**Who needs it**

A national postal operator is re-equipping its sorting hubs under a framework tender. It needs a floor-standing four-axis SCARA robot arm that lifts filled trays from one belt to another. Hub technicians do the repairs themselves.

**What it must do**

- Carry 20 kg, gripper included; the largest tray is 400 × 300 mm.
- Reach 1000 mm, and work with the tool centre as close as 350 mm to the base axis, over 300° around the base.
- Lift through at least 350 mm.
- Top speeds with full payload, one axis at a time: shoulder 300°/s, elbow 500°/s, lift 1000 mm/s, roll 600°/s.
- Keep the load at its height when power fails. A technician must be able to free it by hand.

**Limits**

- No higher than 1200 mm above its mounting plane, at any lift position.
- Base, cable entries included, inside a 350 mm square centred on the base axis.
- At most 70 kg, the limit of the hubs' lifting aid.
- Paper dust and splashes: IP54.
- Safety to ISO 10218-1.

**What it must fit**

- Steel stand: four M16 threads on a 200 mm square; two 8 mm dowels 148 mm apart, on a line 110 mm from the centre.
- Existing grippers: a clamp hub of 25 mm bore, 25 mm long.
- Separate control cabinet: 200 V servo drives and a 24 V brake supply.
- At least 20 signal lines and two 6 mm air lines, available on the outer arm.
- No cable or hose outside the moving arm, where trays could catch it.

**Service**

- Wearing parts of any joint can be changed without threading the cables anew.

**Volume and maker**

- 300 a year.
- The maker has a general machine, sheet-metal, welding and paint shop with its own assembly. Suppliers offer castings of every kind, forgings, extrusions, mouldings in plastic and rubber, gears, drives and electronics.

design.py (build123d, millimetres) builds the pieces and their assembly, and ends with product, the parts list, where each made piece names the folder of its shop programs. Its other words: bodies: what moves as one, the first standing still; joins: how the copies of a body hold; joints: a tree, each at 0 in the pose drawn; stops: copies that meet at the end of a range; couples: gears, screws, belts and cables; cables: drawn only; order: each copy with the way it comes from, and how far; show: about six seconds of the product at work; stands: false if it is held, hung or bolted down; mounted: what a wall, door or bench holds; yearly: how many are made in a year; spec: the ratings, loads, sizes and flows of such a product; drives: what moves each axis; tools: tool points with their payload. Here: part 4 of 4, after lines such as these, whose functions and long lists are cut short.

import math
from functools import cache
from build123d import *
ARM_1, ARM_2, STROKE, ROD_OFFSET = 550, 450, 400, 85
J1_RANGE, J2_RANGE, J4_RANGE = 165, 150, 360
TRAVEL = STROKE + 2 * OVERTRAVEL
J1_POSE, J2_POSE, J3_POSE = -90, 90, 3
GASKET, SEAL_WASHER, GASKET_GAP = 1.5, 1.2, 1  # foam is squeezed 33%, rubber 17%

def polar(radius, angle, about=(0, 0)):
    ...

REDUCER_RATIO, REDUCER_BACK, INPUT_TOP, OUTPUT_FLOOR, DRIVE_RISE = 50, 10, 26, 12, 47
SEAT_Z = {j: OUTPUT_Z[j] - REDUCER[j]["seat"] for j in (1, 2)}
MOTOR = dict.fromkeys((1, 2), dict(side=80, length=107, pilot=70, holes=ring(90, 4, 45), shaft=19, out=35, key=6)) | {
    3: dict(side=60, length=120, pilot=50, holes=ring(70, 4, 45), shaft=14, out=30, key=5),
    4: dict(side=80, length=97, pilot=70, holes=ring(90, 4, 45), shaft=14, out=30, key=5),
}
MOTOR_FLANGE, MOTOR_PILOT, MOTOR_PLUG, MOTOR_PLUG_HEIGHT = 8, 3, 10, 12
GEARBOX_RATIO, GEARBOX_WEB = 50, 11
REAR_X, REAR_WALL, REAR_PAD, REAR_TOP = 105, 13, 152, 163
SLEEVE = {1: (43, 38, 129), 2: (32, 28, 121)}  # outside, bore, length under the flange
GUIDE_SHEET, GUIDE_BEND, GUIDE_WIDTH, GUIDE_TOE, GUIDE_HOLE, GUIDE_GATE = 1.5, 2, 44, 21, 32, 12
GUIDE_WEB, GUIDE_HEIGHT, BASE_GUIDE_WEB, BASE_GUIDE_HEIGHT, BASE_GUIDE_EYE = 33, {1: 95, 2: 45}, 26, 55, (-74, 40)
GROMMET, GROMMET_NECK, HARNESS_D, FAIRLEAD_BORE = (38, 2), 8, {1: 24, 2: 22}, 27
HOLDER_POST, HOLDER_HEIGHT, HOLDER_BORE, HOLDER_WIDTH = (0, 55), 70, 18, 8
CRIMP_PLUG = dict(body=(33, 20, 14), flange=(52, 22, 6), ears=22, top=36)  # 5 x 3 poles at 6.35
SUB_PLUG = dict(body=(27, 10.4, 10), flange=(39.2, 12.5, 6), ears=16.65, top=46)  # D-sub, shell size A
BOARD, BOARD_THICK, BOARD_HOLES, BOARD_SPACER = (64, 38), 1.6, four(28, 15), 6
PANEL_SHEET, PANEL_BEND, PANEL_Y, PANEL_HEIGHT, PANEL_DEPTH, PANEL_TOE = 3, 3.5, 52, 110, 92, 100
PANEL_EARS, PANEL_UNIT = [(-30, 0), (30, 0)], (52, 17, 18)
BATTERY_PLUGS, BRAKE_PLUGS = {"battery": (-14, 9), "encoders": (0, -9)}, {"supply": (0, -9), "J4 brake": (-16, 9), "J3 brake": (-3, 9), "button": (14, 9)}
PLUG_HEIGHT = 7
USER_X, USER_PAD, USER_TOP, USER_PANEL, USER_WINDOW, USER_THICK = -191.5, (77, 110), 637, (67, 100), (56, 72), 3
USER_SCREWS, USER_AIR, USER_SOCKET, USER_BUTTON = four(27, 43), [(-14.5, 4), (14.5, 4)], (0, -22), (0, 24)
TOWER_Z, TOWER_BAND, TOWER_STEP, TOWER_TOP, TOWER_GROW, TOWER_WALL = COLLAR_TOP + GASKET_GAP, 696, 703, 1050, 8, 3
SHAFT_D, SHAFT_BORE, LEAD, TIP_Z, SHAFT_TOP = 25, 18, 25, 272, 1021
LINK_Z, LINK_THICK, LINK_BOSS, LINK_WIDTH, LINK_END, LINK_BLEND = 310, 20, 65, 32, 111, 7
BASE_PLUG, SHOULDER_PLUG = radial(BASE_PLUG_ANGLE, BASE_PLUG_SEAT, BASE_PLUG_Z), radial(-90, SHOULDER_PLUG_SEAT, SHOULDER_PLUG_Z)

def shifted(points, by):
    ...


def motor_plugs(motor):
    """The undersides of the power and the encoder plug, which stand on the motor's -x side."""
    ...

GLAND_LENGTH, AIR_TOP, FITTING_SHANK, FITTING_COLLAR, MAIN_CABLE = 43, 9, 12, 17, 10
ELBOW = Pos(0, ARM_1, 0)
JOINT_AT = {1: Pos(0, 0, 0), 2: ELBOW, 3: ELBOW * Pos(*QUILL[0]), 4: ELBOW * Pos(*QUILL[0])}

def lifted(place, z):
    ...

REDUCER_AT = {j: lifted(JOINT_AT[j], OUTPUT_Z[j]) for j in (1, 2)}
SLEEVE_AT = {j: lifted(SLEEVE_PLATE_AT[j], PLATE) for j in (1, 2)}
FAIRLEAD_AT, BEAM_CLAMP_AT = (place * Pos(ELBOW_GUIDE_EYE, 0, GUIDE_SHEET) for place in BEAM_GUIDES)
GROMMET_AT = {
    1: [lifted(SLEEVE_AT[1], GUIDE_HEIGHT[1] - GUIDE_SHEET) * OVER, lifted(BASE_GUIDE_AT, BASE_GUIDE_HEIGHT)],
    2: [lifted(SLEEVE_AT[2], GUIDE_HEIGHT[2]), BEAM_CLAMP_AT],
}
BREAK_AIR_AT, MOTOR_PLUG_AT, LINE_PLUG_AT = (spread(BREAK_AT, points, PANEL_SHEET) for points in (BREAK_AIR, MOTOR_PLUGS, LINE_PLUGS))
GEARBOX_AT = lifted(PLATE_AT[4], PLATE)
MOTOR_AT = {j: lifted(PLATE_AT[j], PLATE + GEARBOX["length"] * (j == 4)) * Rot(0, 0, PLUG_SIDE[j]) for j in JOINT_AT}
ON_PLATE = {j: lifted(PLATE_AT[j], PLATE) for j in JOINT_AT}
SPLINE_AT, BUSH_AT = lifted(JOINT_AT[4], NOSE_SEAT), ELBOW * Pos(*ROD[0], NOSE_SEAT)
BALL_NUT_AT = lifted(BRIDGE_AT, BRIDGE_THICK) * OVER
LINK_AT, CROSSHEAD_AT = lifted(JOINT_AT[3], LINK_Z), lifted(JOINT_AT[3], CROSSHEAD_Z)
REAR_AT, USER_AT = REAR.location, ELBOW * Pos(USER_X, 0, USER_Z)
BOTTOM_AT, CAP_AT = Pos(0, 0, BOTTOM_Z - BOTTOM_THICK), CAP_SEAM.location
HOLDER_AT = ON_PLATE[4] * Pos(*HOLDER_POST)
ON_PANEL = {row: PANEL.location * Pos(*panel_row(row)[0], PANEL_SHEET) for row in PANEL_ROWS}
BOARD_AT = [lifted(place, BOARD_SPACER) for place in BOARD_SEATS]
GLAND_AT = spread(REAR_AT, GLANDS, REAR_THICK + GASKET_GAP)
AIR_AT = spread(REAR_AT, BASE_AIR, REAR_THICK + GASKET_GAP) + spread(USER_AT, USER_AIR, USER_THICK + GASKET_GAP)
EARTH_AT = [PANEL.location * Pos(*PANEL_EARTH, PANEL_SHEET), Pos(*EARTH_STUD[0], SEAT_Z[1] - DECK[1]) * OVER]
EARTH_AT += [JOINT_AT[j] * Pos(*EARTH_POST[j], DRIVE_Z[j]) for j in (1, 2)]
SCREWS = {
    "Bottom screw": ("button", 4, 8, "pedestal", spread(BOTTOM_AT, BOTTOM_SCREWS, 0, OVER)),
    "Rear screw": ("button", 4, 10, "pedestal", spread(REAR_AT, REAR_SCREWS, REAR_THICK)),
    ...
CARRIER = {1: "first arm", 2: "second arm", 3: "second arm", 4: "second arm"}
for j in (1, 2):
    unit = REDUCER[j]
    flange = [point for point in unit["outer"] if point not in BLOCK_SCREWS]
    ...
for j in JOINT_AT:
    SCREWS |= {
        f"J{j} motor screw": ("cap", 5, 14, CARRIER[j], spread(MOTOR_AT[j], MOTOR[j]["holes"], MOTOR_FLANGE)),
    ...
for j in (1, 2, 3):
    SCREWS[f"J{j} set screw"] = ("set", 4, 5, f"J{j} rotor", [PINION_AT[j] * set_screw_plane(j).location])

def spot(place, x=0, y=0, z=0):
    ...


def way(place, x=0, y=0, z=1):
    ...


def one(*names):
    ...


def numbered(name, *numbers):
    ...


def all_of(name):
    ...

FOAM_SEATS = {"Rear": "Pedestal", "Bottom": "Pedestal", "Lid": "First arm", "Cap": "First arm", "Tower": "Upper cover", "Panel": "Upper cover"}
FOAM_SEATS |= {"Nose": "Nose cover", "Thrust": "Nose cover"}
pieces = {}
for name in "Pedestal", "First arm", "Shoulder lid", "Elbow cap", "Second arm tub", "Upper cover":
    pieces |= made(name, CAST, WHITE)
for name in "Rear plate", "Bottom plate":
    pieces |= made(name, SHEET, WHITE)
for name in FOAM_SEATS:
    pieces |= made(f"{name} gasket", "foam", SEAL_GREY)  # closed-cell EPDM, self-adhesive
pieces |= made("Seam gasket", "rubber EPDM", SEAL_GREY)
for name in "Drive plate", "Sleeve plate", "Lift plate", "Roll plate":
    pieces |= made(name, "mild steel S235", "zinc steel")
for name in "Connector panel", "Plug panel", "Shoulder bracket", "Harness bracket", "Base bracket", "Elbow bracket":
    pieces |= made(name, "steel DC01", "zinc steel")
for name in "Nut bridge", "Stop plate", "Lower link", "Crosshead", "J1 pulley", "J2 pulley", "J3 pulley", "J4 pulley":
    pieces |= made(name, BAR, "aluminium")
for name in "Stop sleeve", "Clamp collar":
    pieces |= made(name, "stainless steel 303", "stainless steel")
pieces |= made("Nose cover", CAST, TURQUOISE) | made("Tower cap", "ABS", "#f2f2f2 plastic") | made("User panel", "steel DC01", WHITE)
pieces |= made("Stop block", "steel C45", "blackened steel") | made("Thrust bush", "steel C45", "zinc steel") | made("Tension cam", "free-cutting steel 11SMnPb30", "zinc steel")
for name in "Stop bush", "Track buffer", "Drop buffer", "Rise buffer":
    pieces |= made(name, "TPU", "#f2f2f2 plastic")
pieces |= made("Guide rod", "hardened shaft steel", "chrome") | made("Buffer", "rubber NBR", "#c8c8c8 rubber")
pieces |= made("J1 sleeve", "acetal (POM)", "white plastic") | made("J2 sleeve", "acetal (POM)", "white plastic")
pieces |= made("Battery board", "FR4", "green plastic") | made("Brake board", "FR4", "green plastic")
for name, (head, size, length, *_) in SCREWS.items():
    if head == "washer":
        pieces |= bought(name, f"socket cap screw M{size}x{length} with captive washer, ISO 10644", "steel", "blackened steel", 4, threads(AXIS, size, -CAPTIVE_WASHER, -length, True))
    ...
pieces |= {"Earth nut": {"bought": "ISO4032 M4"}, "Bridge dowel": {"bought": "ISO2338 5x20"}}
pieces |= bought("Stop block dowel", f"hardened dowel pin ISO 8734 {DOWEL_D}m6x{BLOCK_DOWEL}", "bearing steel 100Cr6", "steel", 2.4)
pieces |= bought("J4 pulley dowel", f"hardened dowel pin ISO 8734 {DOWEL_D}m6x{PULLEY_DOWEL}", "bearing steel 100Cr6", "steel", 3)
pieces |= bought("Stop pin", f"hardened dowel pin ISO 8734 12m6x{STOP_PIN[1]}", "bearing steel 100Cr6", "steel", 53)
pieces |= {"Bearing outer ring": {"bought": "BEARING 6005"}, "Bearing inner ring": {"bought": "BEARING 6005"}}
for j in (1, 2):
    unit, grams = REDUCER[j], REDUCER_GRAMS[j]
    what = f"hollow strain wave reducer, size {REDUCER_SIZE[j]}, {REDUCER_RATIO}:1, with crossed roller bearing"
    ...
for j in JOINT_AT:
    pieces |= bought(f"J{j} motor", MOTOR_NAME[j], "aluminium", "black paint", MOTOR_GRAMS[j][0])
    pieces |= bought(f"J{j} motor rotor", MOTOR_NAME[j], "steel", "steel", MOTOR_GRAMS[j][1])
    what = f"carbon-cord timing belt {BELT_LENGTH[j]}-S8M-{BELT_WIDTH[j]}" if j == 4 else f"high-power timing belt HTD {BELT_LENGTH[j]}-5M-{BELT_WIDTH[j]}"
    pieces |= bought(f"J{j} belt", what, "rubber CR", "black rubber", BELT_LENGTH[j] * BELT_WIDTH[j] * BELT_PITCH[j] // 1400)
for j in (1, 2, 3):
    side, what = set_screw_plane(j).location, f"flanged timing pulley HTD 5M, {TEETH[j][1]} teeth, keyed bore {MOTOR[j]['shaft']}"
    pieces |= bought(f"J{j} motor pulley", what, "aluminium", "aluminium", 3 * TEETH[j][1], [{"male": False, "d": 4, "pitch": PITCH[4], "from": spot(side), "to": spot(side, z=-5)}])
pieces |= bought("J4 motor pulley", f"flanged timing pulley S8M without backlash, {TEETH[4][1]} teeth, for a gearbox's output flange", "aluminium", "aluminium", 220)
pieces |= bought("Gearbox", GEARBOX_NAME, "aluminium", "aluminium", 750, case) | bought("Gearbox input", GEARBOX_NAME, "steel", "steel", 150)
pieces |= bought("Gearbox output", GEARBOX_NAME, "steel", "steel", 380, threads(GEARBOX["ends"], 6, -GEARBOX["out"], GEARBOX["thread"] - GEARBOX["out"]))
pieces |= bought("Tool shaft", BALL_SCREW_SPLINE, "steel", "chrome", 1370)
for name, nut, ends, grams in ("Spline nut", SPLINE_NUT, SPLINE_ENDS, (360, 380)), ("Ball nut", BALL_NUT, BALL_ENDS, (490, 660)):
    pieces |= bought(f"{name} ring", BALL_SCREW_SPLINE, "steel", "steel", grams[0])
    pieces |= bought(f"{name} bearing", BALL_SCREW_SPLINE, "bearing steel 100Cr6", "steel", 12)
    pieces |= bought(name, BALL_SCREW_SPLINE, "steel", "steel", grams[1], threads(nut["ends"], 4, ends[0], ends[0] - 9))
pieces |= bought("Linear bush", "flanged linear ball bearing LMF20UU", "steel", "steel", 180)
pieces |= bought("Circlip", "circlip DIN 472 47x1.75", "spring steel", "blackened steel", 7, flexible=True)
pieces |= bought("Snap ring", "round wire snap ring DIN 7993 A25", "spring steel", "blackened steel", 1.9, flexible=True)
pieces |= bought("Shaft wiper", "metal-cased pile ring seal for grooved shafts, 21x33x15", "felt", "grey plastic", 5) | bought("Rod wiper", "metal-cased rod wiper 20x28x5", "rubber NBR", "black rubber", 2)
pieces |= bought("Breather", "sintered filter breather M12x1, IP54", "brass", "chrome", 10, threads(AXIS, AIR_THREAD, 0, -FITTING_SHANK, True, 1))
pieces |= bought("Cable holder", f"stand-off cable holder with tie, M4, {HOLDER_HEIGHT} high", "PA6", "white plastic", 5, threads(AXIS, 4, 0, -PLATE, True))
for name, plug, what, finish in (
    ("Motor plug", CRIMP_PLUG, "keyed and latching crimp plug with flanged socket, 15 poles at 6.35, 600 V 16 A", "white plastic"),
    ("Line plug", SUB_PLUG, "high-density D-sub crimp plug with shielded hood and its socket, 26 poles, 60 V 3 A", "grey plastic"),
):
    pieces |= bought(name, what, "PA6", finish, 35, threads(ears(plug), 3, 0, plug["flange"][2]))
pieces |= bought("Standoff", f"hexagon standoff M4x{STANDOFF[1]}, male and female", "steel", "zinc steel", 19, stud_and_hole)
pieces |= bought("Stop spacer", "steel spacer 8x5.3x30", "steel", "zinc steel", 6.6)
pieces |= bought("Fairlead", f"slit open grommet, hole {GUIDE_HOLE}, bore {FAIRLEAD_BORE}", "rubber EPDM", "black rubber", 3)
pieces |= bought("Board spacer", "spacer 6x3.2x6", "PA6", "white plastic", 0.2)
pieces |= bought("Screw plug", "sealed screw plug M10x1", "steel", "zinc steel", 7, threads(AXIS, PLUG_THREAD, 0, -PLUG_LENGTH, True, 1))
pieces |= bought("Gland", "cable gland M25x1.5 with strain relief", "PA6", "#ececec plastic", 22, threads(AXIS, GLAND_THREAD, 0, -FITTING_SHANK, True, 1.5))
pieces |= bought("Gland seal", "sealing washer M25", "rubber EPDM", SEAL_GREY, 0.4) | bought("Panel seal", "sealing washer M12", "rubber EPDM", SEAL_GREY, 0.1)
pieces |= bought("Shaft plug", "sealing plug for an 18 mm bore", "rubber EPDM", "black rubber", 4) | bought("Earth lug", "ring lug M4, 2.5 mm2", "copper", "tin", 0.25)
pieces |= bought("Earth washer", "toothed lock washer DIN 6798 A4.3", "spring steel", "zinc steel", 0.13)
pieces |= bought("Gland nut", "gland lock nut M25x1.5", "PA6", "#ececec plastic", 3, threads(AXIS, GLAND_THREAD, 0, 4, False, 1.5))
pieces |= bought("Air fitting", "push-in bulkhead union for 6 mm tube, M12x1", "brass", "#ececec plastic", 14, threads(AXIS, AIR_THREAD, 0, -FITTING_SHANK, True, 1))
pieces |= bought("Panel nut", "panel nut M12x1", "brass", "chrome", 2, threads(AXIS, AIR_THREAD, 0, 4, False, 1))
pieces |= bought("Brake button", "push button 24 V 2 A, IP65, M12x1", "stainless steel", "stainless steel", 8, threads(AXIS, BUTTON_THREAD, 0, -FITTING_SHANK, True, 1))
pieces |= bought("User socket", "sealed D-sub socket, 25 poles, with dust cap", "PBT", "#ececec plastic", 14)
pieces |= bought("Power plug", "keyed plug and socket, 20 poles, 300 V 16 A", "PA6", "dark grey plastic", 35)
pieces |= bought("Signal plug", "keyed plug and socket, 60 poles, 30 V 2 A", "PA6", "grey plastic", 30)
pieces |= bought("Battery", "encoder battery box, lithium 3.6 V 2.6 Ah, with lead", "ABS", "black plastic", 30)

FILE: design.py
BREAK_UNITS = numbered("Air fitting", 5, 6) + one("Motor plug") + numbered("Line plug", 1, 2)
STANDOFFS, STOP_SPACERS, STOP_DOWELS = numbered("Standoff", 1, 2, 3, 4), numbered("Stop spacer", 1, 2, 3, 4, 5, 6), numbered("Stop block dowel", 1, 2)
PULLEY_DOWELS = numbered("J4 pulley dowel", 1, 2)
UPPER_GUIDE = {1: "Shoulder bracket-1", 2: "Harness bracket-1"}
bodies = {
    "pedestal": one("Pedestal"),
    "first arm": one("First arm", "Stop pin", "Stop bush", "Shoulder lid", "Lid gasket", "Elbow cap", "Cap gasket", "J2 seal", "J2 flexspline", "Stop block", "Plug panel", "Fairlead")
    + ["Screw plug-2", "J2 grommet-2"] + numbered("Elbow bracket", 1, 2) + BREAK_UNITS + STANDOFFS + STOP_DOWELS,
    "second arm": one("Second arm tub", "Seam gasket", "Upper cover", "Tower gasket", "Tower cap", "Panel gasket", "User panel", "User socket", "Brake button", "Brake board")
    + one("Nose gasket", "Nose cover", "Stop sleeve", "Shaft wiper", "Rod wiper", "Lift plate", "Roll plate", "Gearbox", "Spline nut ring", "Ball nut ring", "Nut bridge", "Linear bush", "Cable holder")
    + one("Rise buffer", "Thrust gasket", "Thrust bush", "Stop plate") + STOP_SPACERS
    + numbered("Air fitting", 3, 4) + numbered("Panel nut", 3, 4, 5) + numbered("Board spacer", 5, 6, 7, 8) + numbered("Bridge dowel", 1, 2) + numbered("Track buffer", 1, 2)
    + numbered("Panel seal", 3, 4, 5) + numbered("Spline nut bearing", 1, 2) + numbered("Ball nut bearing", 1, 2),
    "lift": one("Guide rod", "Lower link", "Crosshead") + numbered("Bearing outer ring", 1, 2) + numbered("Circlip", 1, 2),
    "quill": one("Tool shaft", "Shaft plug", "Buffer", "Drop buffer") + numbered("Bearing inner ring", 1, 2) + numbered("Clamp collar", 1, 2, 3, 4) + numbered("Snap ring", 1, 2),
    "J4 carrier": one("Gearbox output", "J4 motor pulley"),
}
INPUT = {1: "J1 wave generator", 2: "J2 wave generator", 3: "Ball nut", 4: "Spline nut"}
for j in (1, 2):
    bodies[CARRIER[j]] += one(f"J{j} circular spline", f"J{j} sleeve", f"J{j} grommet") + [f"Drive plate-{j}", f"Sleeve plate-{j}", UPPER_GUIDE[j]]
    bodies[CARRIER[j]] += [f"Earth lug-{j + 2}", f"Earth washer-{j + 2}"]
for j in JOINT_AT:
    bodies[CARRIER[j]] += one(f"J{j} motor", f"J{j} belt") + [f"Tension cam-{j}"]
    bodies[f"J{j} input"] = one(INPUT[j], f"J{j} pulley")
    bodies[f"J{j} rotor"] = one(f"J{j} motor rotor", "Gearbox input" if j == 4 else f"J{j} motor pulley")
bodies["J4 input"] += PULLEY_DOWELS
for name, row in SCREWS.items():
    bodies[row[-2]] += all_of(name)


def hinge(name, on, moves, place, **more):
    return {"name": name, "type": "hinge", "on": on, "moves": moves, "at": spot(place), "axis": [0, 0, 1], **more}


joints = [
    hinge("J1", "pedestal", "first arm", lifted(JOINT_AT[1], SEAT_Z[1] + 15), range=[-J1_RANGE - J1_POSE, J1_RANGE - J1_POSE]),
    hinge("J2", "first arm", "second arm", lifted(JOINT_AT[2], SEAT_Z[2] + 11), range=[-J2_RANGE - J2_POSE, J2_RANGE - J2_POSE]),
    # The range is that from buffer to buffer; the controller keeps to the 400 mm stroke inside it
    {"name": "J3", "type": "slide", "on": "second arm", "moves": "lift", "at": spot(SPLINE_AT), "axis": [0, 0, 1], "range": [J3_POSE - TRAVEL, J3_POSE]},
    hinge("J4", "lift", "quill", lifted(LINK_AT, LINK_THICK / 2), range=[-J4_RANGE, J4_RANGE]),
    hinge("J4 carrier", "second arm", "J4 carrier", lifted(GEARBOX_AT, -13)),
]
INPUT_AT = {1: lifted(REDUCER_AT[1], -20), 2: lifted(REDUCER_AT[2], -20), 3: BALL_NUT_AT, 4: SPLINE_AT}
for j in JOINT_AT:
    joints += [hinge(f"J{j} input", CARRIER[j], f"J{j} input", INPUT_AT[j]), hinge(f"J{j} rotor", CARRIER[j], f"J{j} rotor", lifted(MOTOR_AT[j], 25))]

couples = [
    *({"follows": f"J{j} input", "drive": f"J{j}", "ratio": REDUCER_RATIO, "between": one(INPUT[j], f"J{j} flexspline"), "unit": True} for j in (1, 2)),
    # When J4 turns, the controller turns the ball nut with the shaft so that the height stays; only its turn for J3 is coupled
    {"follows": "J3 input", "drive": "J3", "ratio": -360 / LEAD, "between": one("Ball nut", "Tool shaft"), "unit": True},
    {"follows": "J4 input", "drive": "J4", "ratio": 1, "between": one("Spline nut", "Tool shaft"), "unit": True},
    *({"follows": "J4 carrier" if j == 4 else f"J{j} rotor", "drive": f"J{j} input", "between": one(f"J{j} motor pulley", f"J{j} pulley"), "belt": f"J{j} belt-1"} for j in JOINT_AT),
    {"follows": "J4 rotor", "drive": "J4 carrier", "ratio": GEARBOX_RATIO, "between": one("Gearbox input", "Gearbox output"), "unit": True},
]

# Rated output: the motor's torque through belt and gearing at 75 to 90%, or the reducer's own rating if that is less.
# The speeds are each axis's own top; the controller lowers them with payload and pose, so that the pull of one arm on the other stays under the peak.
# The height is held by both brakes, of 1.3 N m each: full payload asks 0.4 N m of the J3 brake and 0.02 of the J4 brake.
# The J4 belt is set to 650 N a span, so that neither goes slack at the peak pull of 1230 N (about 2000 are allowed), and its teeth have no play;
#   it winds up 0.01 degree a N m and springs back when the shaft stands, and it tilts the gearbox's bearing with 37 N m.
# The controller brakes J1 and J2 so that they stand at the ends of their ranges, and keeps to 250 mm/s until the zeros are set; the stops don't arrest full speed.
# J1's stop (169.5 degrees) bears 17 kN, against 3.7 from the peak torque, and cushions 12 J: full load and reach at 45 degrees a second.
# J2's stop (152 degrees) bears 10 kN, against 3.3, and cushions 15 J: full load at 120 degrees a second.
drives = [
    {"joint": "J1", "by": one("J1 motor", "J1 motor rotor"), "rated": 140, "peak": 420, "speed": 353, "brake": False},
    {"joint": "J2", "by": one("J2 motor", "J2 motor rotor"), "rated": 99, "peak": 220, "speed": 564, "brake": False},
    {"joint": "J3", "by": one("J3 motor", "J3 motor rotor"), "rated": 570, "peak": 700, "speed": 1120, "brake": True, "with": "J4"},
    {"joint": "J4", "by": one("J4 motor", "J4 motor rotor"), "rated": 28, "peak": 50, "speed": 684, "brake": True},
]

joins = [
    ["J1 seal-1", "Pedestal-1", "press"],
    ["J2 seal-1", "First arm-1", "press"],
    ["Shaft wiper-1", "Thrust bush-1", "press"],
    ["Rod wiper-1", "Nose cover-1", "press"],
    ["Shaft plug-1", "Tool shaft-1", "press"],
    ["Lower link-1", "Guide rod-1", "clamp"],
    *([f"Bridge dowel-{n}", "Second arm tub-1", "press"] for n in (1, 2)),
    *([dowel, "J2 flexspline-1", "press"] for dowel in STOP_DOWELS),
    *([dowel, "J4 pulley-1", "press"] for dowel in PULLEY_DOWELS),
    ["Stop pin-1", "First arm-1", "press"],
    ["Stop bush-1", "Stop pin-1", "glue"],
    *([f"Track buffer-{n}", "Second arm tub-1", "glue"] for n in (1, 2)),
    *([f"J{j} grommet-1", bracket, "snap"] for j, bracket in UPPER_GUIDE.items()),
    ["J1 grommet-2", "Base bracket-1", "snap"],
    ["Fairlead-1", "Elbow bracket-1", "snap"],
    ["J2 grommet-2", "Elbow bracket-2", "snap"],
    *([f"{name} gasket-1", f"{casting}-1", "glue"] for name, casting in FOAM_SEATS.items()),
    *([f"Bearing outer ring-{n}", link, "press"] for n, link in enumerate(one("Lower link", "Crosshead"), 1)),
    *([f"Circlip-{n}", link, "snap"] for n, link in enumerate(one("Lower link", "Crosshead"), 1)),
    *([f"Clamp collar-{n}", "Tool shaft-1", "clamp"] for n in (1, 2, 3, 4)),
    *([f"Snap ring-{n}", "Tool shaft-1", "snap"] for n in (1, 2)),
    ["Buffer-1", "Clamp collar-2", "glue"],
    ["Drop buffer-1", "Clamp collar-3", "glue"],
]

# Order of assembly. Every screw but those of the earth lugs and the covers takes medium thread locker, which also seals the socket's.

ABOVE, BELOW, BEHIND = [0, 0, 1], [0, 0, -1], [1, 0, 0]


def put(copies, side=ABOVE, travel=60):
    return {"put": copies, "from": side, "travel": travel}


def drive_in(name, *numbers, extra=5):
    head, size, length, body, places = SCREWS[name]
    return put(numbered(name, *numbers) if numbers else all_of(name), way(places[numbers[0] - 1 if numbers else 0]), length + extra)


def group(name, first, *steps):
    return {"group": name, "steps": [{"put": first}, *steps]}


def motor_group(j):
    return group(f"J{j} motor", one(f"J{j} motor", f"J{j} motor rotor"), put(one(f"J{j} motor pulley"), BELOW), drive_in(f"J{j} set screw"))


def motor_steps(j):
    return [put([f"@J{j} motor"], travel=90), drive_in(f"J{j} motor screw", extra=120)]

def belt_on(j):
    # The endless belt is bent over the motor pulley's flange by hand, and later laid over the open, chamfered pulley with the plate slid in
    return {"put": one(f"J{j} belt"), "in_place": "wound"}


def tension_steps(j):
    """With both pulleys in the belt, the eccentric is turned until the span sounds its note, and the screws lock it there."""
    return [put([f"Tension cam-{j}"], travel=20), drive_in(f"J{j} cam screw"), drive_in(f"J{j} plate screw")]


def drive_steps(j):
    return [put([f"@J{j} drive"], travel=270), *tension_steps(j)]


def gasket_on(name, side=ABOVE, travel=15):
    return put(one(f"{name} gasket"), side, travel)


def earth_steps(n, screw):
    side = way(EARTH_AT[n - 1])
    return [put([f"Earth lug-{n}"], side, 30), put([f"Earth washer-{n}"], side, 30), screw]


def guide_group(name, bracket, j, n):
    return group(name, [bracket], put([f"J{j} grommet-{n}"], way(GROMMET_AT[j][n - 1]), 20))


def joint_steps(j, *link):
    """Reducer, link, belt stage and cable sleeve of the shoulder or the elbow."""
    return [
        put(one(f"J{j} seal")),
        put(one(f"J{j} flexspline", f"J{j} circular spline", f"J{j} wave generator"), travel=80),
        drive_in(f"J{j} flange screw"),
        *link,
        drive_in(f"J{j} output screw"),
        put(one(f"J{j} pulley"), travel=180),
        drive_in(f"J{j} pulley screw"),
        *earth_steps(j + 2, drive_in(f"J{j} earth screw")),
        motor_group(j),
        group(f"J{j} drive", [f"Drive plate-{j}"], *motor_steps(j), belt_on(j)),
        *drive_steps(j),
        put([f"Sleeve plate-{j}"], travel=140),
        drive_in(f"J{j} sleeve plate screw"),
        put(one(f"J{j} sleeve"), travel=270),
        drive_in(f"J{j} sleeve screw"),
    ]


def guide_steps(j):
    return [guide_group(f"J{j} guide", UPPER_GUIDE[j], j, 1), put([f"@J{j} guide"], travel=140), drive_in(f"J{j} bracket screw")]


def link_group(name, n):
    return group(name.lower(), one(name), put([f"Bearing outer ring-{n}", f"Bearing inner ring-{n}"], travel=25), put([f"Circlip-{n}"], travel=15))


def collar_steps(n, side):
    return [put([f"Clamp collar-{n}"], side, 90), drive_in("Collar screw", n)]


order = [
    {"put": one("Pedestal")},
    *earth_steps(2, drive_in("Earth screw", 2)),
    guide_group("base guide", "Base bracket-1", 1, 2),
    {"put": ["@base guide"], "path": [[0, 0, -5], [25, 0, 0], [0, 0, -180]]},
    drive_in("Base bracket screw"),
    gasket_on("Bottom", BELOW),
    put(one("Bottom plate"), BELOW, 15),
    drive_in("Bottom screw"),
    put(one("Screw plug"), way(BASE_PLUG.location), 25),
    group("first arm", one("First arm"), put(one("Stop pin"), BELOW, 50), put(one("Stop bush"), BELOW, 20)),
    *joint_steps(1, put(["@first arm"], travel=80)),
    put(STANDOFFS, travel=140),
    guide_group("beam guide", "Elbow bracket-2", 2, 2),
    group("break", one("Plug panel"), put(BREAK_UNITS, travel=25), drive_in("Shoulder socket screw"), put(["@beam guide"], BELOW, 20), drive_in("Elbow bracket screw", 3, 4)),
    {"put": ["@break"], "path": [[0, 0, 15], [0, -55, 0], [0, 0, 140]]},
    drive_in("Plug panel screw"),
    *guide_steps(1),
    group("tub", one("Second arm tub"), put(numbered("Track buffer", 1, 2), BELOW, 25)),
    *joint_steps(2, put(STOP_DOWELS, travel=20), put(one("Stop block"), travel=30), drive_in("Stop block screw"), put(["@tub"], travel=80)),
    *guide_steps(2),
    group("elbow guide", one("Elbow bracket"), put(one("Fairlead"), way(FAIRLEAD_AT), 20)),
    {"put": ["@elbow guide"], "path": [[0, 0, -2], [0, 24, 0], [0, 0, -110]]},
    drive_in("Elbow bracket screw", 1, 2),
    put(one("Spline nut ring", "Spline nut") + numbered("Spline nut bearing", 1, 2), BELOW),
    drive_in("Spline nut screw"),
    put(one("Linear bush"), BELOW),
    drive_in("Bush screw"),
    group("J4 pulley", one("J4 pulley"), put(PULLEY_DOWELS, BELOW, 20)),
    put(["@J4 pulley"], travel=100),
    drive_in("J4 pulley screw"),
    group(
        "J4 drive",
        one("Roll plate"),
        put(one("Gearbox", "Gearbox output", "Gearbox input")),
        drive_in("Gearbox screw"),
        put(one("J4 motor pulley"), BELOW),
        drive_in("Gearbox output screw"),
        put(one("Cable holder"), travel=15),
        put(one("J4 motor", "J4 motor rotor")),
        drive_in("J4 motor screw", extra=100),
        put(numbered("Board spacer", 5, 6, 7, 8), travel=10),
        put(one("Brake board"), travel=20),
        drive_in("Brake board screw"),
        belt_on(4),
    ),
    *drive_steps(4),
    put(numbered("Bridge dowel", 1, 2)),
    group(
        "bridge",
        one("Nut bridge"),
        put(one("Ball nut ring", "Ball nut") + numbered("Ball nut bearing", 1, 2)),
        put(STOP_SPACERS, travel=35),
        put(one("Stop plate"), travel=20),
        drive_in("Ball nut screw"),
        put(one("J3 pulley"), BELOW),
        drive_in("J3 pulley screw"),
        belt_on(3),
    ),
    put(["@bridge"], travel=80),
    drive_in("Bridge screw"),
    motor_group(3),
    group("J3 drive", one("Lift plate"), *motor_steps(3)),
    # The motor's pulley goes down into the open end of the belt, nearer to the bridge, and draws it out as the plate slides back
    {"put": ["@J3 drive"], "path": [[-18, 0, 0], [0, 0, 270]]},
    *tension_steps(3),
    # The nuts come on transfer sleeves, which the shaft's grooved top end pushes out while the ball nut turns onto it
    put(one("Tool shaft"), BELOW, 640),
    group("bush", one("Thrust bush"), put(one("Shaft wiper"), travel=30)),
    group(
        "nose",
        one("Nose cover"),
        put(one("Rod wiper"), BELOW, 15),
        put(one("Stop sleeve"), travel=90),
        put(one("Rise buffer"), travel=90),
        gasket_on("Thrust", travel=40),
        put(["@bush"]),
        gasket_on("Nose"),
    ),
    put(["@nose"], BELOW, 170),
    drive_in("Nose screw"),
    put(one("Guide rod"), travel=330),
    put(["Buffer-1"], BELOW, 90),
    *collar_steps(2, BELOW),
    link_group("Lower link", 1),
    put(["@lower link"], BELOW, 80),
    *collar_steps(1, BELOW),
    # Each stack of collars is pushed on 3 further while its ring snaps in, and is drawn back onto it before it is pinched
    put(["Snap ring-1"], BELOW, 40),
    drive_in("Link pinch screw"),
    drive_in("Link set screw"),
    put(one("Drop buffer"), travel=70),
    *collar_steps(3, ABOVE),
    link_group("Crosshead", 2),
    put(["@crosshead"]),
    *collar_steps(4, ABOVE),
    put(["Snap ring-2"], travel=15),
    drive_in("Rod screw"),
    put(one("Shaft plug"), travel=20),
    group(
        "connectors",
        one("Connector panel"),
        put(one("Power plug", "Signal plug", "Battery"), [0, 1, 0], 30),
        drive_in("Plug screw"),
        *earth_steps(1, drive_in("Earth screw", 1)),
        put(one("Earth nut"), [0, -1, 0], 15),
        put(numbered("Board spacer", 1, 2, 3, 4), [0, 1, 0], 10),
        put(one("Battery board"), [0, 1, 0], 30),
        drive_in("Battery board screw"),
    ),
    group(
        "rear",
        one("Rear plate"),
        put(numbered("Gland seal", 1, 2) + numbered("Panel seal", 1, 2, 6), BEHIND, 10),
        put(numbered("Gland", 1, 2) + numbered("Air fitting", 1, 2) + one("Breather"), BEHIND, 25),
        put(["@connectors"], [-1, 0, 0], 30),
        put(numbered("Gland nut", 1, 2) + numbered("Panel nut", 1, 2, 6), [-1, 0, 0], 25),
    ),
    gasket_on("Rear", BEHIND),
    put(["@rear"], BEHIND, 140),
    drive_in("Rear screw"),
    put(["Screw plug-2"], way(SHOULDER_PLUG.location), 25),
    gasket_on("Lid"),
    put(one("Shoulder lid")),
    drive_in("Lid screw"),
    gasket_on("Cap", way(CAP_AT)),
    put(one("Elbow cap"), way(CAP_AT), 30),
    drive_in("Cap screw"),
    gasket_on("Seam", travel=500),
    put(one("Upper cover"), travel=500),
    drive_in("Cover screw", 1, 2, 3, 4, 5, 6, 7, 9, 10, extra=90),
    {"put": ["Cover screw-8"], "path": [[0, 0, -55], [0, -70, 0]]},
    group(
        "user outlet",
        one("User panel"),
        put(numbered("Panel seal", 3, 4, 5), travel=10),
        put(numbered("Air fitting", 3, 4) + one("Brake button", "User socket"), travel=25),
        put(numbered("Panel nut", 3, 4, 5), BELOW, 25),
        drive_in("Socket screw"),
    ),
    gasket_on("Panel"),
    put(["@user outlet"], travel=30),
    drive_in("User panel screw"),
    gasket_on("Tower", travel=370),
    put(one("Tower cap"), travel=370),
    drive_in("Tower screw"),
]

# Harness
# The four drives with their overload trips, the brake relay and the two-channel stop circuit are in the controller. A stop brakes the axes
#   with the drives, then cuts them and drops the brakes (category 1); whenever a drive is off, resistors short its motor.
# Rails: 200 V three-phase from each drive; 24 V 1 A for the brakes; 5 V 1 A for the encoders; 3.6 V 0.26 mA from the battery, for their turn counters.
# Lower gland to Power plug: drive 1 to J1 motor and drive 2 to J2 motor (4.8 A, 16 A peak), drive 3 to J3 motor and drive 4 to J4 motor
#   (2.8 A, 10 A peak), each 4 x 0.75 mm2 with its earth core; 24 V, 0 V and the brake relay's line to Brake board.
# Brake board to the J3 brake and the J4 brake (0.3 A each), and to Brake button, which releases both by hand.
# Upper gland to Signal plug: one shielded cable from each drive's encoder input to its encoder, and 25 user cores to User socket.
# The power cable's earth core goes to the stud on the connector panel, and 2.5 mm2 on to the studs of pedestal, first arm and second arm.
# Battery to Battery board, which has its fuse, and from there a pair for each encoder to Signal plug. Two 6 mm air tubes run from the rear plate to the user panel.
# All lines are robot cable or tube for 360 degrees of twist a metre, in a braided sleeve where they are free. They are packed tight in one clamp on each side
#   of each joint, laid straight and tied with the joint on its zero marks. J1 has 480 mm free, with a loop that hangs in the pedestal: 345 degrees a metre.
#   J2 has 580 mm free, through a loose fairlead and with a bow in the beam: 260 degrees a metre.
# All that goes on to the elbow is broken at the plug panel in the shoulder, so a belt comes off over the loose ends. The contacts are crimped and tested
#   beforehand, and click into the plugs once the looms are threaded. Motor plug: J2, J3 and J4 motors and the brakes, 15 cores.
#   Line plug-1: their encoders, 3 x 7 cores with battery and shield. Line plug-2: the 25 user cores.

POWER, SIGNAL, AIR, EARTH = "orange rubber", "dark grey rubber", "blue plastic", "green-yellow rubber"
FORWARD, ALONG, BACK = [-1, 0, 0], [0, 1, 0], [0, -1, 0]
LINES = {f"J{j} power": (6, POWER) for j in JOINT_AT} | {f"J{j} encoder": (5, SIGNAL) for j in JOINT_AT}
LINES |= {"brakes": (4, "black rubber"), "user": (7, "grey rubber"), "air 1": (6, AIR), "air 2": (6, AIR), "earth": (3, EARTH)}
# Each line's place in the plug panel, and how far the plug or fitting reaches over and under it
BROKEN = {f"air {k + 1}": (place, AIR_TOP, FITTING_SHANK + 4) for k, place in enumerate(BREAK_AIR_AT)}
for place, plug, pitch, lines in (
    (MOTOR_PLUG_AT[0], CRIMP_PLUG, 8, ["brakes", "J4 power", "J3 power", "J2 power"]),
    (LINE_PLUG_AT[0], SUB_PLUG, 5.5, ["J3 encoder", "J2 encoder", "J4 encoder"]),
    (LINE_PLUG_AT[1], SUB_PLUG, 0, ["user"]),
):
    BROKEN |= {line: (place * Pos(pitch * (k - (len(lines) - 1) / 2), 0), plug["top"], PANEL_SHEET + plug["body"][2]) for k, line in enumerate(lines)}
LOOP_Z, BEAM_BOW, ARCH = 68, 30, 30  # the middle of the loop in the pedestal; sideways in the beam; rise over a clamp
SERVICE_WAY, SERVICE_R, SERVICE_DROP = (15, -30), (28, 35), 50  # past the pedestal's clamp the lines lie slack, so that the rear plate comes out


def packed(bore, start, outer, inner=()):
    """The lanes of lines that lie side by side round a clamp's bore, and of two in its middle."""
    shares = [math.asin(LINES[line][0] / (bore - LINES[line][0])) for line in outer]
    lanes = {line: polar((bore - LINES[line][0]) / 2, start + 360 * (sum(shares[:k]) + shares[k] / 2) / sum(shares)) for k, line in enumerate(outer)}
    return lanes | {line: (0, side * LINES[other][0] / 2) for line, other, side in zip(inner, inner[::-1], (1, -1))}


LANES = {
    1: packed(HARNESS_D[1], -90, ["J1 power", "J4 encoder", "J2 encoder", "air 1", "J2 power", "J3 power", "J4 power", "brakes", "air 2", "earth", "J1 encoder"], ["user", "J3 encoder"]),
    2: packed(HARNESS_D[2], 0, ["J2 encoder", "air 1", "J3 encoder", "J3 power", "air 2", "J4 encoder", "J4 power", "earth", "J2 power"], ["user", "brakes"]),
    "holder": packed(HOLDER_BORE, 0, ["J3 power", "air 1", "user", "air 2", "brakes", "J3 encoder"]),
}


def cable(d, finish, *through):
    return {"d": d, "finish": finish, "through": [list(point) for point in through]}


def from_plug(row, k):
    """Out of the face of a plug in the pedestal."""
    return "pedestal", spot(ON_PANEL[row], 21 - 7 * k, 0, PANEL_UNIT[2]), ALONG


def from_fitting(k):
    return "pedestal", spot(AIR_AT[k], z=-FITTING_SHANK - 4), FORWARD


def bent(place, radius, angle, toward):
    """So far round a bend from an upright run of a bundle, whose lines run along z; a negative angle goes back. The bend's centre lies at the bearing "toward"."""
    side = Vector(polar(radius, toward))
    centre = place.position + side
    return Pos(centre) * Location((0, 0, 0), tuple(Vector(way(place)).cross(side)), angle) * Pos(-centre) * place


def free_length(places, pose):
    """From the lower clamp to the upper: each place, turned by its share of the joint's angle from the zero marks."""
    spans = [(b.position - a.position).length for a, b in zip(places, places[1:])]
    return [place * Rot(0, 0, -pose * sum(spans[k:]) / sum(spans)) for k, place in enumerate(places)]


def in_lane(j, line, body, *places):
    return [(body, spot(place, *LANES[j][line]), way(place)) for place in places]


CLAMP_LIP, CLAMP_NECK = GROMMET[1] + 1, GUIDE_SHEET + GROMMET[1] + GROMMET_NECK + 1  # the lines run straight so far on each side of a grommet's origin
LOOP_R, LOOP_WAY = math.hypot(*BASE_GUIDE_EYE) / 2, math.degrees(math.atan2(BASE_GUIDE_EYE[1], BASE_GUIDE_EYE[0]))
LOOP = [bent(Pos(0, 0, LOOP_Z), LOOP_R, angle, LOOP_WAY) for angle in (-180, -90, 0)]
BASE_CLAMP, SHOULDER_CLAMP = lifted(LOOP[0], LOOP_Z - GROMMET_AT[1][1].position.Z), Pos(GROMMET_AT[1][0].position)
J1_FREE = free_length([lifted(BASE_CLAMP, CLAMP_LIP), *LOOP, Pos(0, 0, SEAT_Z[1]), lifted(SHOULDER_CLAMP, -CLAMP_LIP)], J1_POSE)
SERVICE_ARCH = [bent(lifted(BASE_CLAMP, -CLAMP_NECK), SERVICE_R[0], angle, SERVICE_WAY[0]) for angle in (-180, -90, 0)]
SERVICE_SAG = [bent(lifted(SERVICE_ARCH[0], -SERVICE_DROP), SERVICE_R[1], angle, SERVICE_WAY[1]) for angle in (-90, 0)]
ELBOW_MOUTH = lifted(SLEEVE_AT[2], -SLEEVE[2][2])
IN_BEAM = bent(ELBOW_MOUTH, ELBOW_MOUTH.position.Z - FAIRLEAD_AT.position.Z, -90, -90)
BEAM_CLAMP, FAIRLEAD, BOW = (Location(at, IN_BEAM.orientation) for at in (BEAM_CLAMP_AT.position, FAIRLEAD_AT.position, (BEAM_CLAMP_AT.position + FAIRLEAD_AT.position) / 2))
J2_FREE = free_length([lifted(BEAM_CLAMP, CLAMP_NECK), BOW * Pos(BEAM_BOW, 0), lifted(FAIRLEAD, -CLAMP_NECK), IN_BEAM, ELBOW_MOUTH, lifted(GROMMET_AT[2][0], -CLAMP_NECK)], J2_POSE)


def up_shoulder(line, slack=SERVICE_SAG + SERVICE_ARCH):
    """Through the pedestal's clamp, round the loop, and up through the shoulder's clamp."""
    laid = [place * Rot(0, 0, -J1_POSE) for place in slack]
    return in_lane(1, line, "pedestal", *laid, *J1_FREE[:-1]) + in_lane(1, line, "first arm", J1_FREE[-1], lifted(SHOULDER_CLAMP, CLAMP_NECK))


def arch(start, end, rise=ARCH):
    """From a point at which a line runs up, over a crest and down into the top of a plug."""
    (body, a, _), b = start, Vector(end)
    across = Vector(b.X - a[0], b.Y - a[1], 0)
    crest = Vector(a) + across / 2 + Vector(0, 0, rise)
    return [(body, [round(c, 2) for c in at], [round(c, 3) for c in heading]) for at, heading in ((crest, across.normalized()), (b, BELOW))]


def to_break(line):
    place, over, under = BROKEN[line]
    start, end = up_shoulder(line)[-1], spot(place, z=over)
    return arch(start, end, min(math.dist(start[1][:2], end[:2]) / 2, ARCH))


def from_break(line):
    place, over, under = BROKEN[line]
    return "first arm", spot(place, z=-under), BELOW


def up_elbow(line):
    """Through the clamp under the plug panel, along the beam, and up through the second arm's clamp."""
    return in_lane(2, line, "first arm", lifted(J2_FREE[0], -CLAMP_LIP - CLAMP_NECK), *J2_FREE[:-1]) + in_lane(2, line, "second arm", J2_FREE[-1], lifted(GROMMET_AT[2][0], CLAMP_LIP))


def past_gearbox(line):
    side, up = LANES["holder"][line]
    return [("second arm", spot(HOLDER_AT, along, side, HOLDER_HEIGHT + up), FORWARD) for along in (MOTOR[4]["side"] / 2, -MOTOR[4]["side"] / 2)]


def into_motor(j, k):
    return CARRIER[j], spot(MOTOR_AT[j], *motor_plugs(MOTOR[j])[k]), ABOVE


def over_motor(j, k, line):
    """From the clamp in an arch over the motor's shoulder; at the elbow the line first rises to the motor's top."""
    plug = spot(MOTOR_AT[j] * Pos(*motor_plugs(MOTOR[j])[k]), z=MOTOR_PLUG_HEIGHT)
    start = in_lane(j, line, CARRIER[j], lifted(JOINT_AT[j], plug[2]))
    return start * (j == 2) + arch(start[0], plug)


def to_lift_motor(k, z):
    return [("second arm", [into_motor(3, k)[1][0] + 32, ARM_1 + 48, z], FORWARD), into_motor(3, k)]


def on_board(n, at, sense):
    return ("pedestal", "second arm")[n], spot(BOARD_AT[n], *at, BOARD_THICK + PLUG_HEIGHT), way(BOARD_AT[n], z=sense)


def under_panel(at, depth):
    return "second arm", spot(USER_AT, *at, USER_THICK + GASKET_GAP - depth), ABOVE


def from_gland(k, row):
    mouth, end = spot(GLAND_AT[k], z=GLAND_LENGTH - 2), spot(ON_PANEL[row], -8, 0, PANEL_UNIT[2])
    heading = [round(c, 2) for c in Vector(0, end[1] - mouth[1], end[2] - mouth[2]).normalized()]
    return [("pedestal", mouth, FORWARD), ("pedestal", [REAR_X - FITTING_SHANK, *mouth[1:]], FORWARD), ("pedestal", end, heading)]


def on_stud(n, side, heading):
    return ("pedestal", "pedestal", "first arm", "second arm")[n], spot(EARTH_AT[n], *side, 2.5), heading


STARTS = {f"J{j} {kind}": from_plug(row, j - 1) for j in JOINT_AT for kind, row in (("power", "power"), ("encoder", "signal"))}
STARTS |= {"brakes": from_plug("power", 4), "user": from_plug("signal", 4), "air 1": from_fitting(0), "air 2": from_fitting(1)}
ENDS = {f"J{j} {kind}": over_motor(j, k, f"J{j} {kind}") for j in (1, 2) for k, kind in enumerate(("power", "encoder"))}
ENDS |= {"J4 power": [into_motor(4, 0)], "J4 encoder": [into_motor(4, 1)]}
ENDS |= {"J3 power": to_lift_motor(0, 566), "J3 encoder": to_lift_motor(1, 558), "brakes": [on_board(1, BRAKE_PLUGS["supply"], -1)], "user": [under_panel(USER_SOCKET, 11)]}
ENDS |= {f"air {k + 1}": [under_panel(at, FITTING_SHANK + 4)] for k, at in enumerate(USER_AIR)}
ENDS["air 2"].insert(0, ("second arm", spot(ELBOW, -185, 28, 574), [0.1, -0.8, 0.6]))

cables = [cable(MAIN_CABLE, "black rubber", *from_gland(k, row)) for k, row in ((1, "power"), (0, "signal"))]
for line, start in STARTS.items():
    to_shoulder = [start, *up_shoulder(line)]
    if line in BROKEN:
        onward = up_elbow(line) + (past_gearbox(line) if line in LANES["holder"] else [])
        cables += [cable(*LINES[line], *to_shoulder, *to_break(line)), cable(*LINES[line], from_break(line), *onward, *ENDS[line])]
    else:
        cables += [cable(*LINES[line], *to_shoulder, *ENDS[line])]
cables += [
    cable(3, EARTH, ("pedestal", spot(GLAND_AT[1], z=-FITTING_SHANK - 2), [-0.6, -0.8, 0]), ("pedestal", spot(EARTH_AT[0], 3, 3, 1), BACK)),
    cable(3, EARTH, ("pedestal", spot(EARTH_AT[0], 3, -3, 1), ALONG), ("pedestal", [50, 50, 45], [-0.6, 0.6, 0.5]), on_stud(1, (5, 0), ABOVE)),
    cable(3, EARTH, on_stud(1, (-5, 0), FORWARD), *up_shoulder("earth", SERVICE_ARCH[1:]), *arch(up_shoulder("earth")[-1], spot(EARTH_AT[2], 0, -5, 2.5))),
    cable(3, EARTH, on_stud(2, (0, 5), ABOVE), ("first arm", [-50, 30, 300], [0.6, 0.8, 0]), *up_elbow("earth"), ("second arm", [-20, ARM_1 - 34, 552], [-0.5, -0.85, 0]), on_stud(3, (0, 5), BELOW)),
    cable(3, "black rubber", on_board(1, BRAKE_PLUGS["button"], 1), under_panel(USER_BUTTON, FITTING_SHANK + 4)),
    cable(3, "black rubber", on_board(1, BRAKE_PLUGS["J3 brake"], 1), *to_lift_motor(0, 545)),
    cable(3, "black rubber", on_board(1, BRAKE_PLUGS["J4 brake"], 1), *[("second arm", spot(ON_PLATE[4], x, -48, 55), BEHIND) for x in (-50, 35)], into_motor(4, 0)),
]
for finish, pole in ("red rubber", -1.25), ("black rubber", 1.25):
    cell, encoders = (shifted([BATTERY_PLUGS[plug]], (pole, 0))[0] for plug in ("battery", "encoders"))
    cables += [
        cable(1.5, finish, ("pedestal", spot(ON_PANEL["battery"], cell[0], 0, PANEL_UNIT[2]), ALONG), on_board(0, cell, -1)),
        cable(1.5, finish, on_board(0, encoders, 1), ("pedestal", spot(ON_PANEL["signal"], pole - 18, 0, PANEL_UNIT[2]), [0, -1, 0])),
    ]

product = {
    "name": "Four-axis SCARA robot, 20 kg, 1000 mm",
    "yearly": 300,
    "pieces": pieces,
    "bodies": bodies,
    "joins": joins,
    "joints": joints,
    "stops": [
        {"joint": "J3", "at": J3_POSE, "between": ["Buffer-1", "Stop sleeve-1"]},
        {"joint": "J3", "at": J3_POSE - TRAVEL, "between": ["Drop buffer-1", "Stop plate-1"]},
    ],
    "couples": couples,
    "drives": drives,
    "tools": [{"on": "Tool shaft-1", "at": spot(JOINT_AT[4], z=TIP_Z), "payload_kg": 20}],
    "cables": cables,
    "order": order,
    "show": [
        {"move": {"J1": 45, "J2": -40, "J4": 90}, "seconds": 1},
        {"move": {"J3": -240}, "seconds": 0.7},
        {"move": {"J3": 0}, "seconds": 0.7},
        {"move": {"J1": 150, "J2": -160, "J4": -180}, "seconds": 1.4},
        {"move": {"J3": -240}, "seconds": 0.7},
        {"move": {"J3": 0}, "seconds": 0.7},
        {"move": {"J1": 0, "J2": 0, "J4": 0}, "seconds": 1.4},
    ],
    "stands": False,
    "mounted": ["Pedestal-1"],
    "spec": {
        "grams": 58000,
        "size": [None, None, TOWER_TOP],
        "ip": 54,
        "mates": [["Pedestal-1", "holes 200"]],
        "loads": [{"on": "Tool shaft-1", "newtons": 200, "way": BELOW, "at": spot(JOINT_AT[4], z=TIP_Z)}],
    },
}
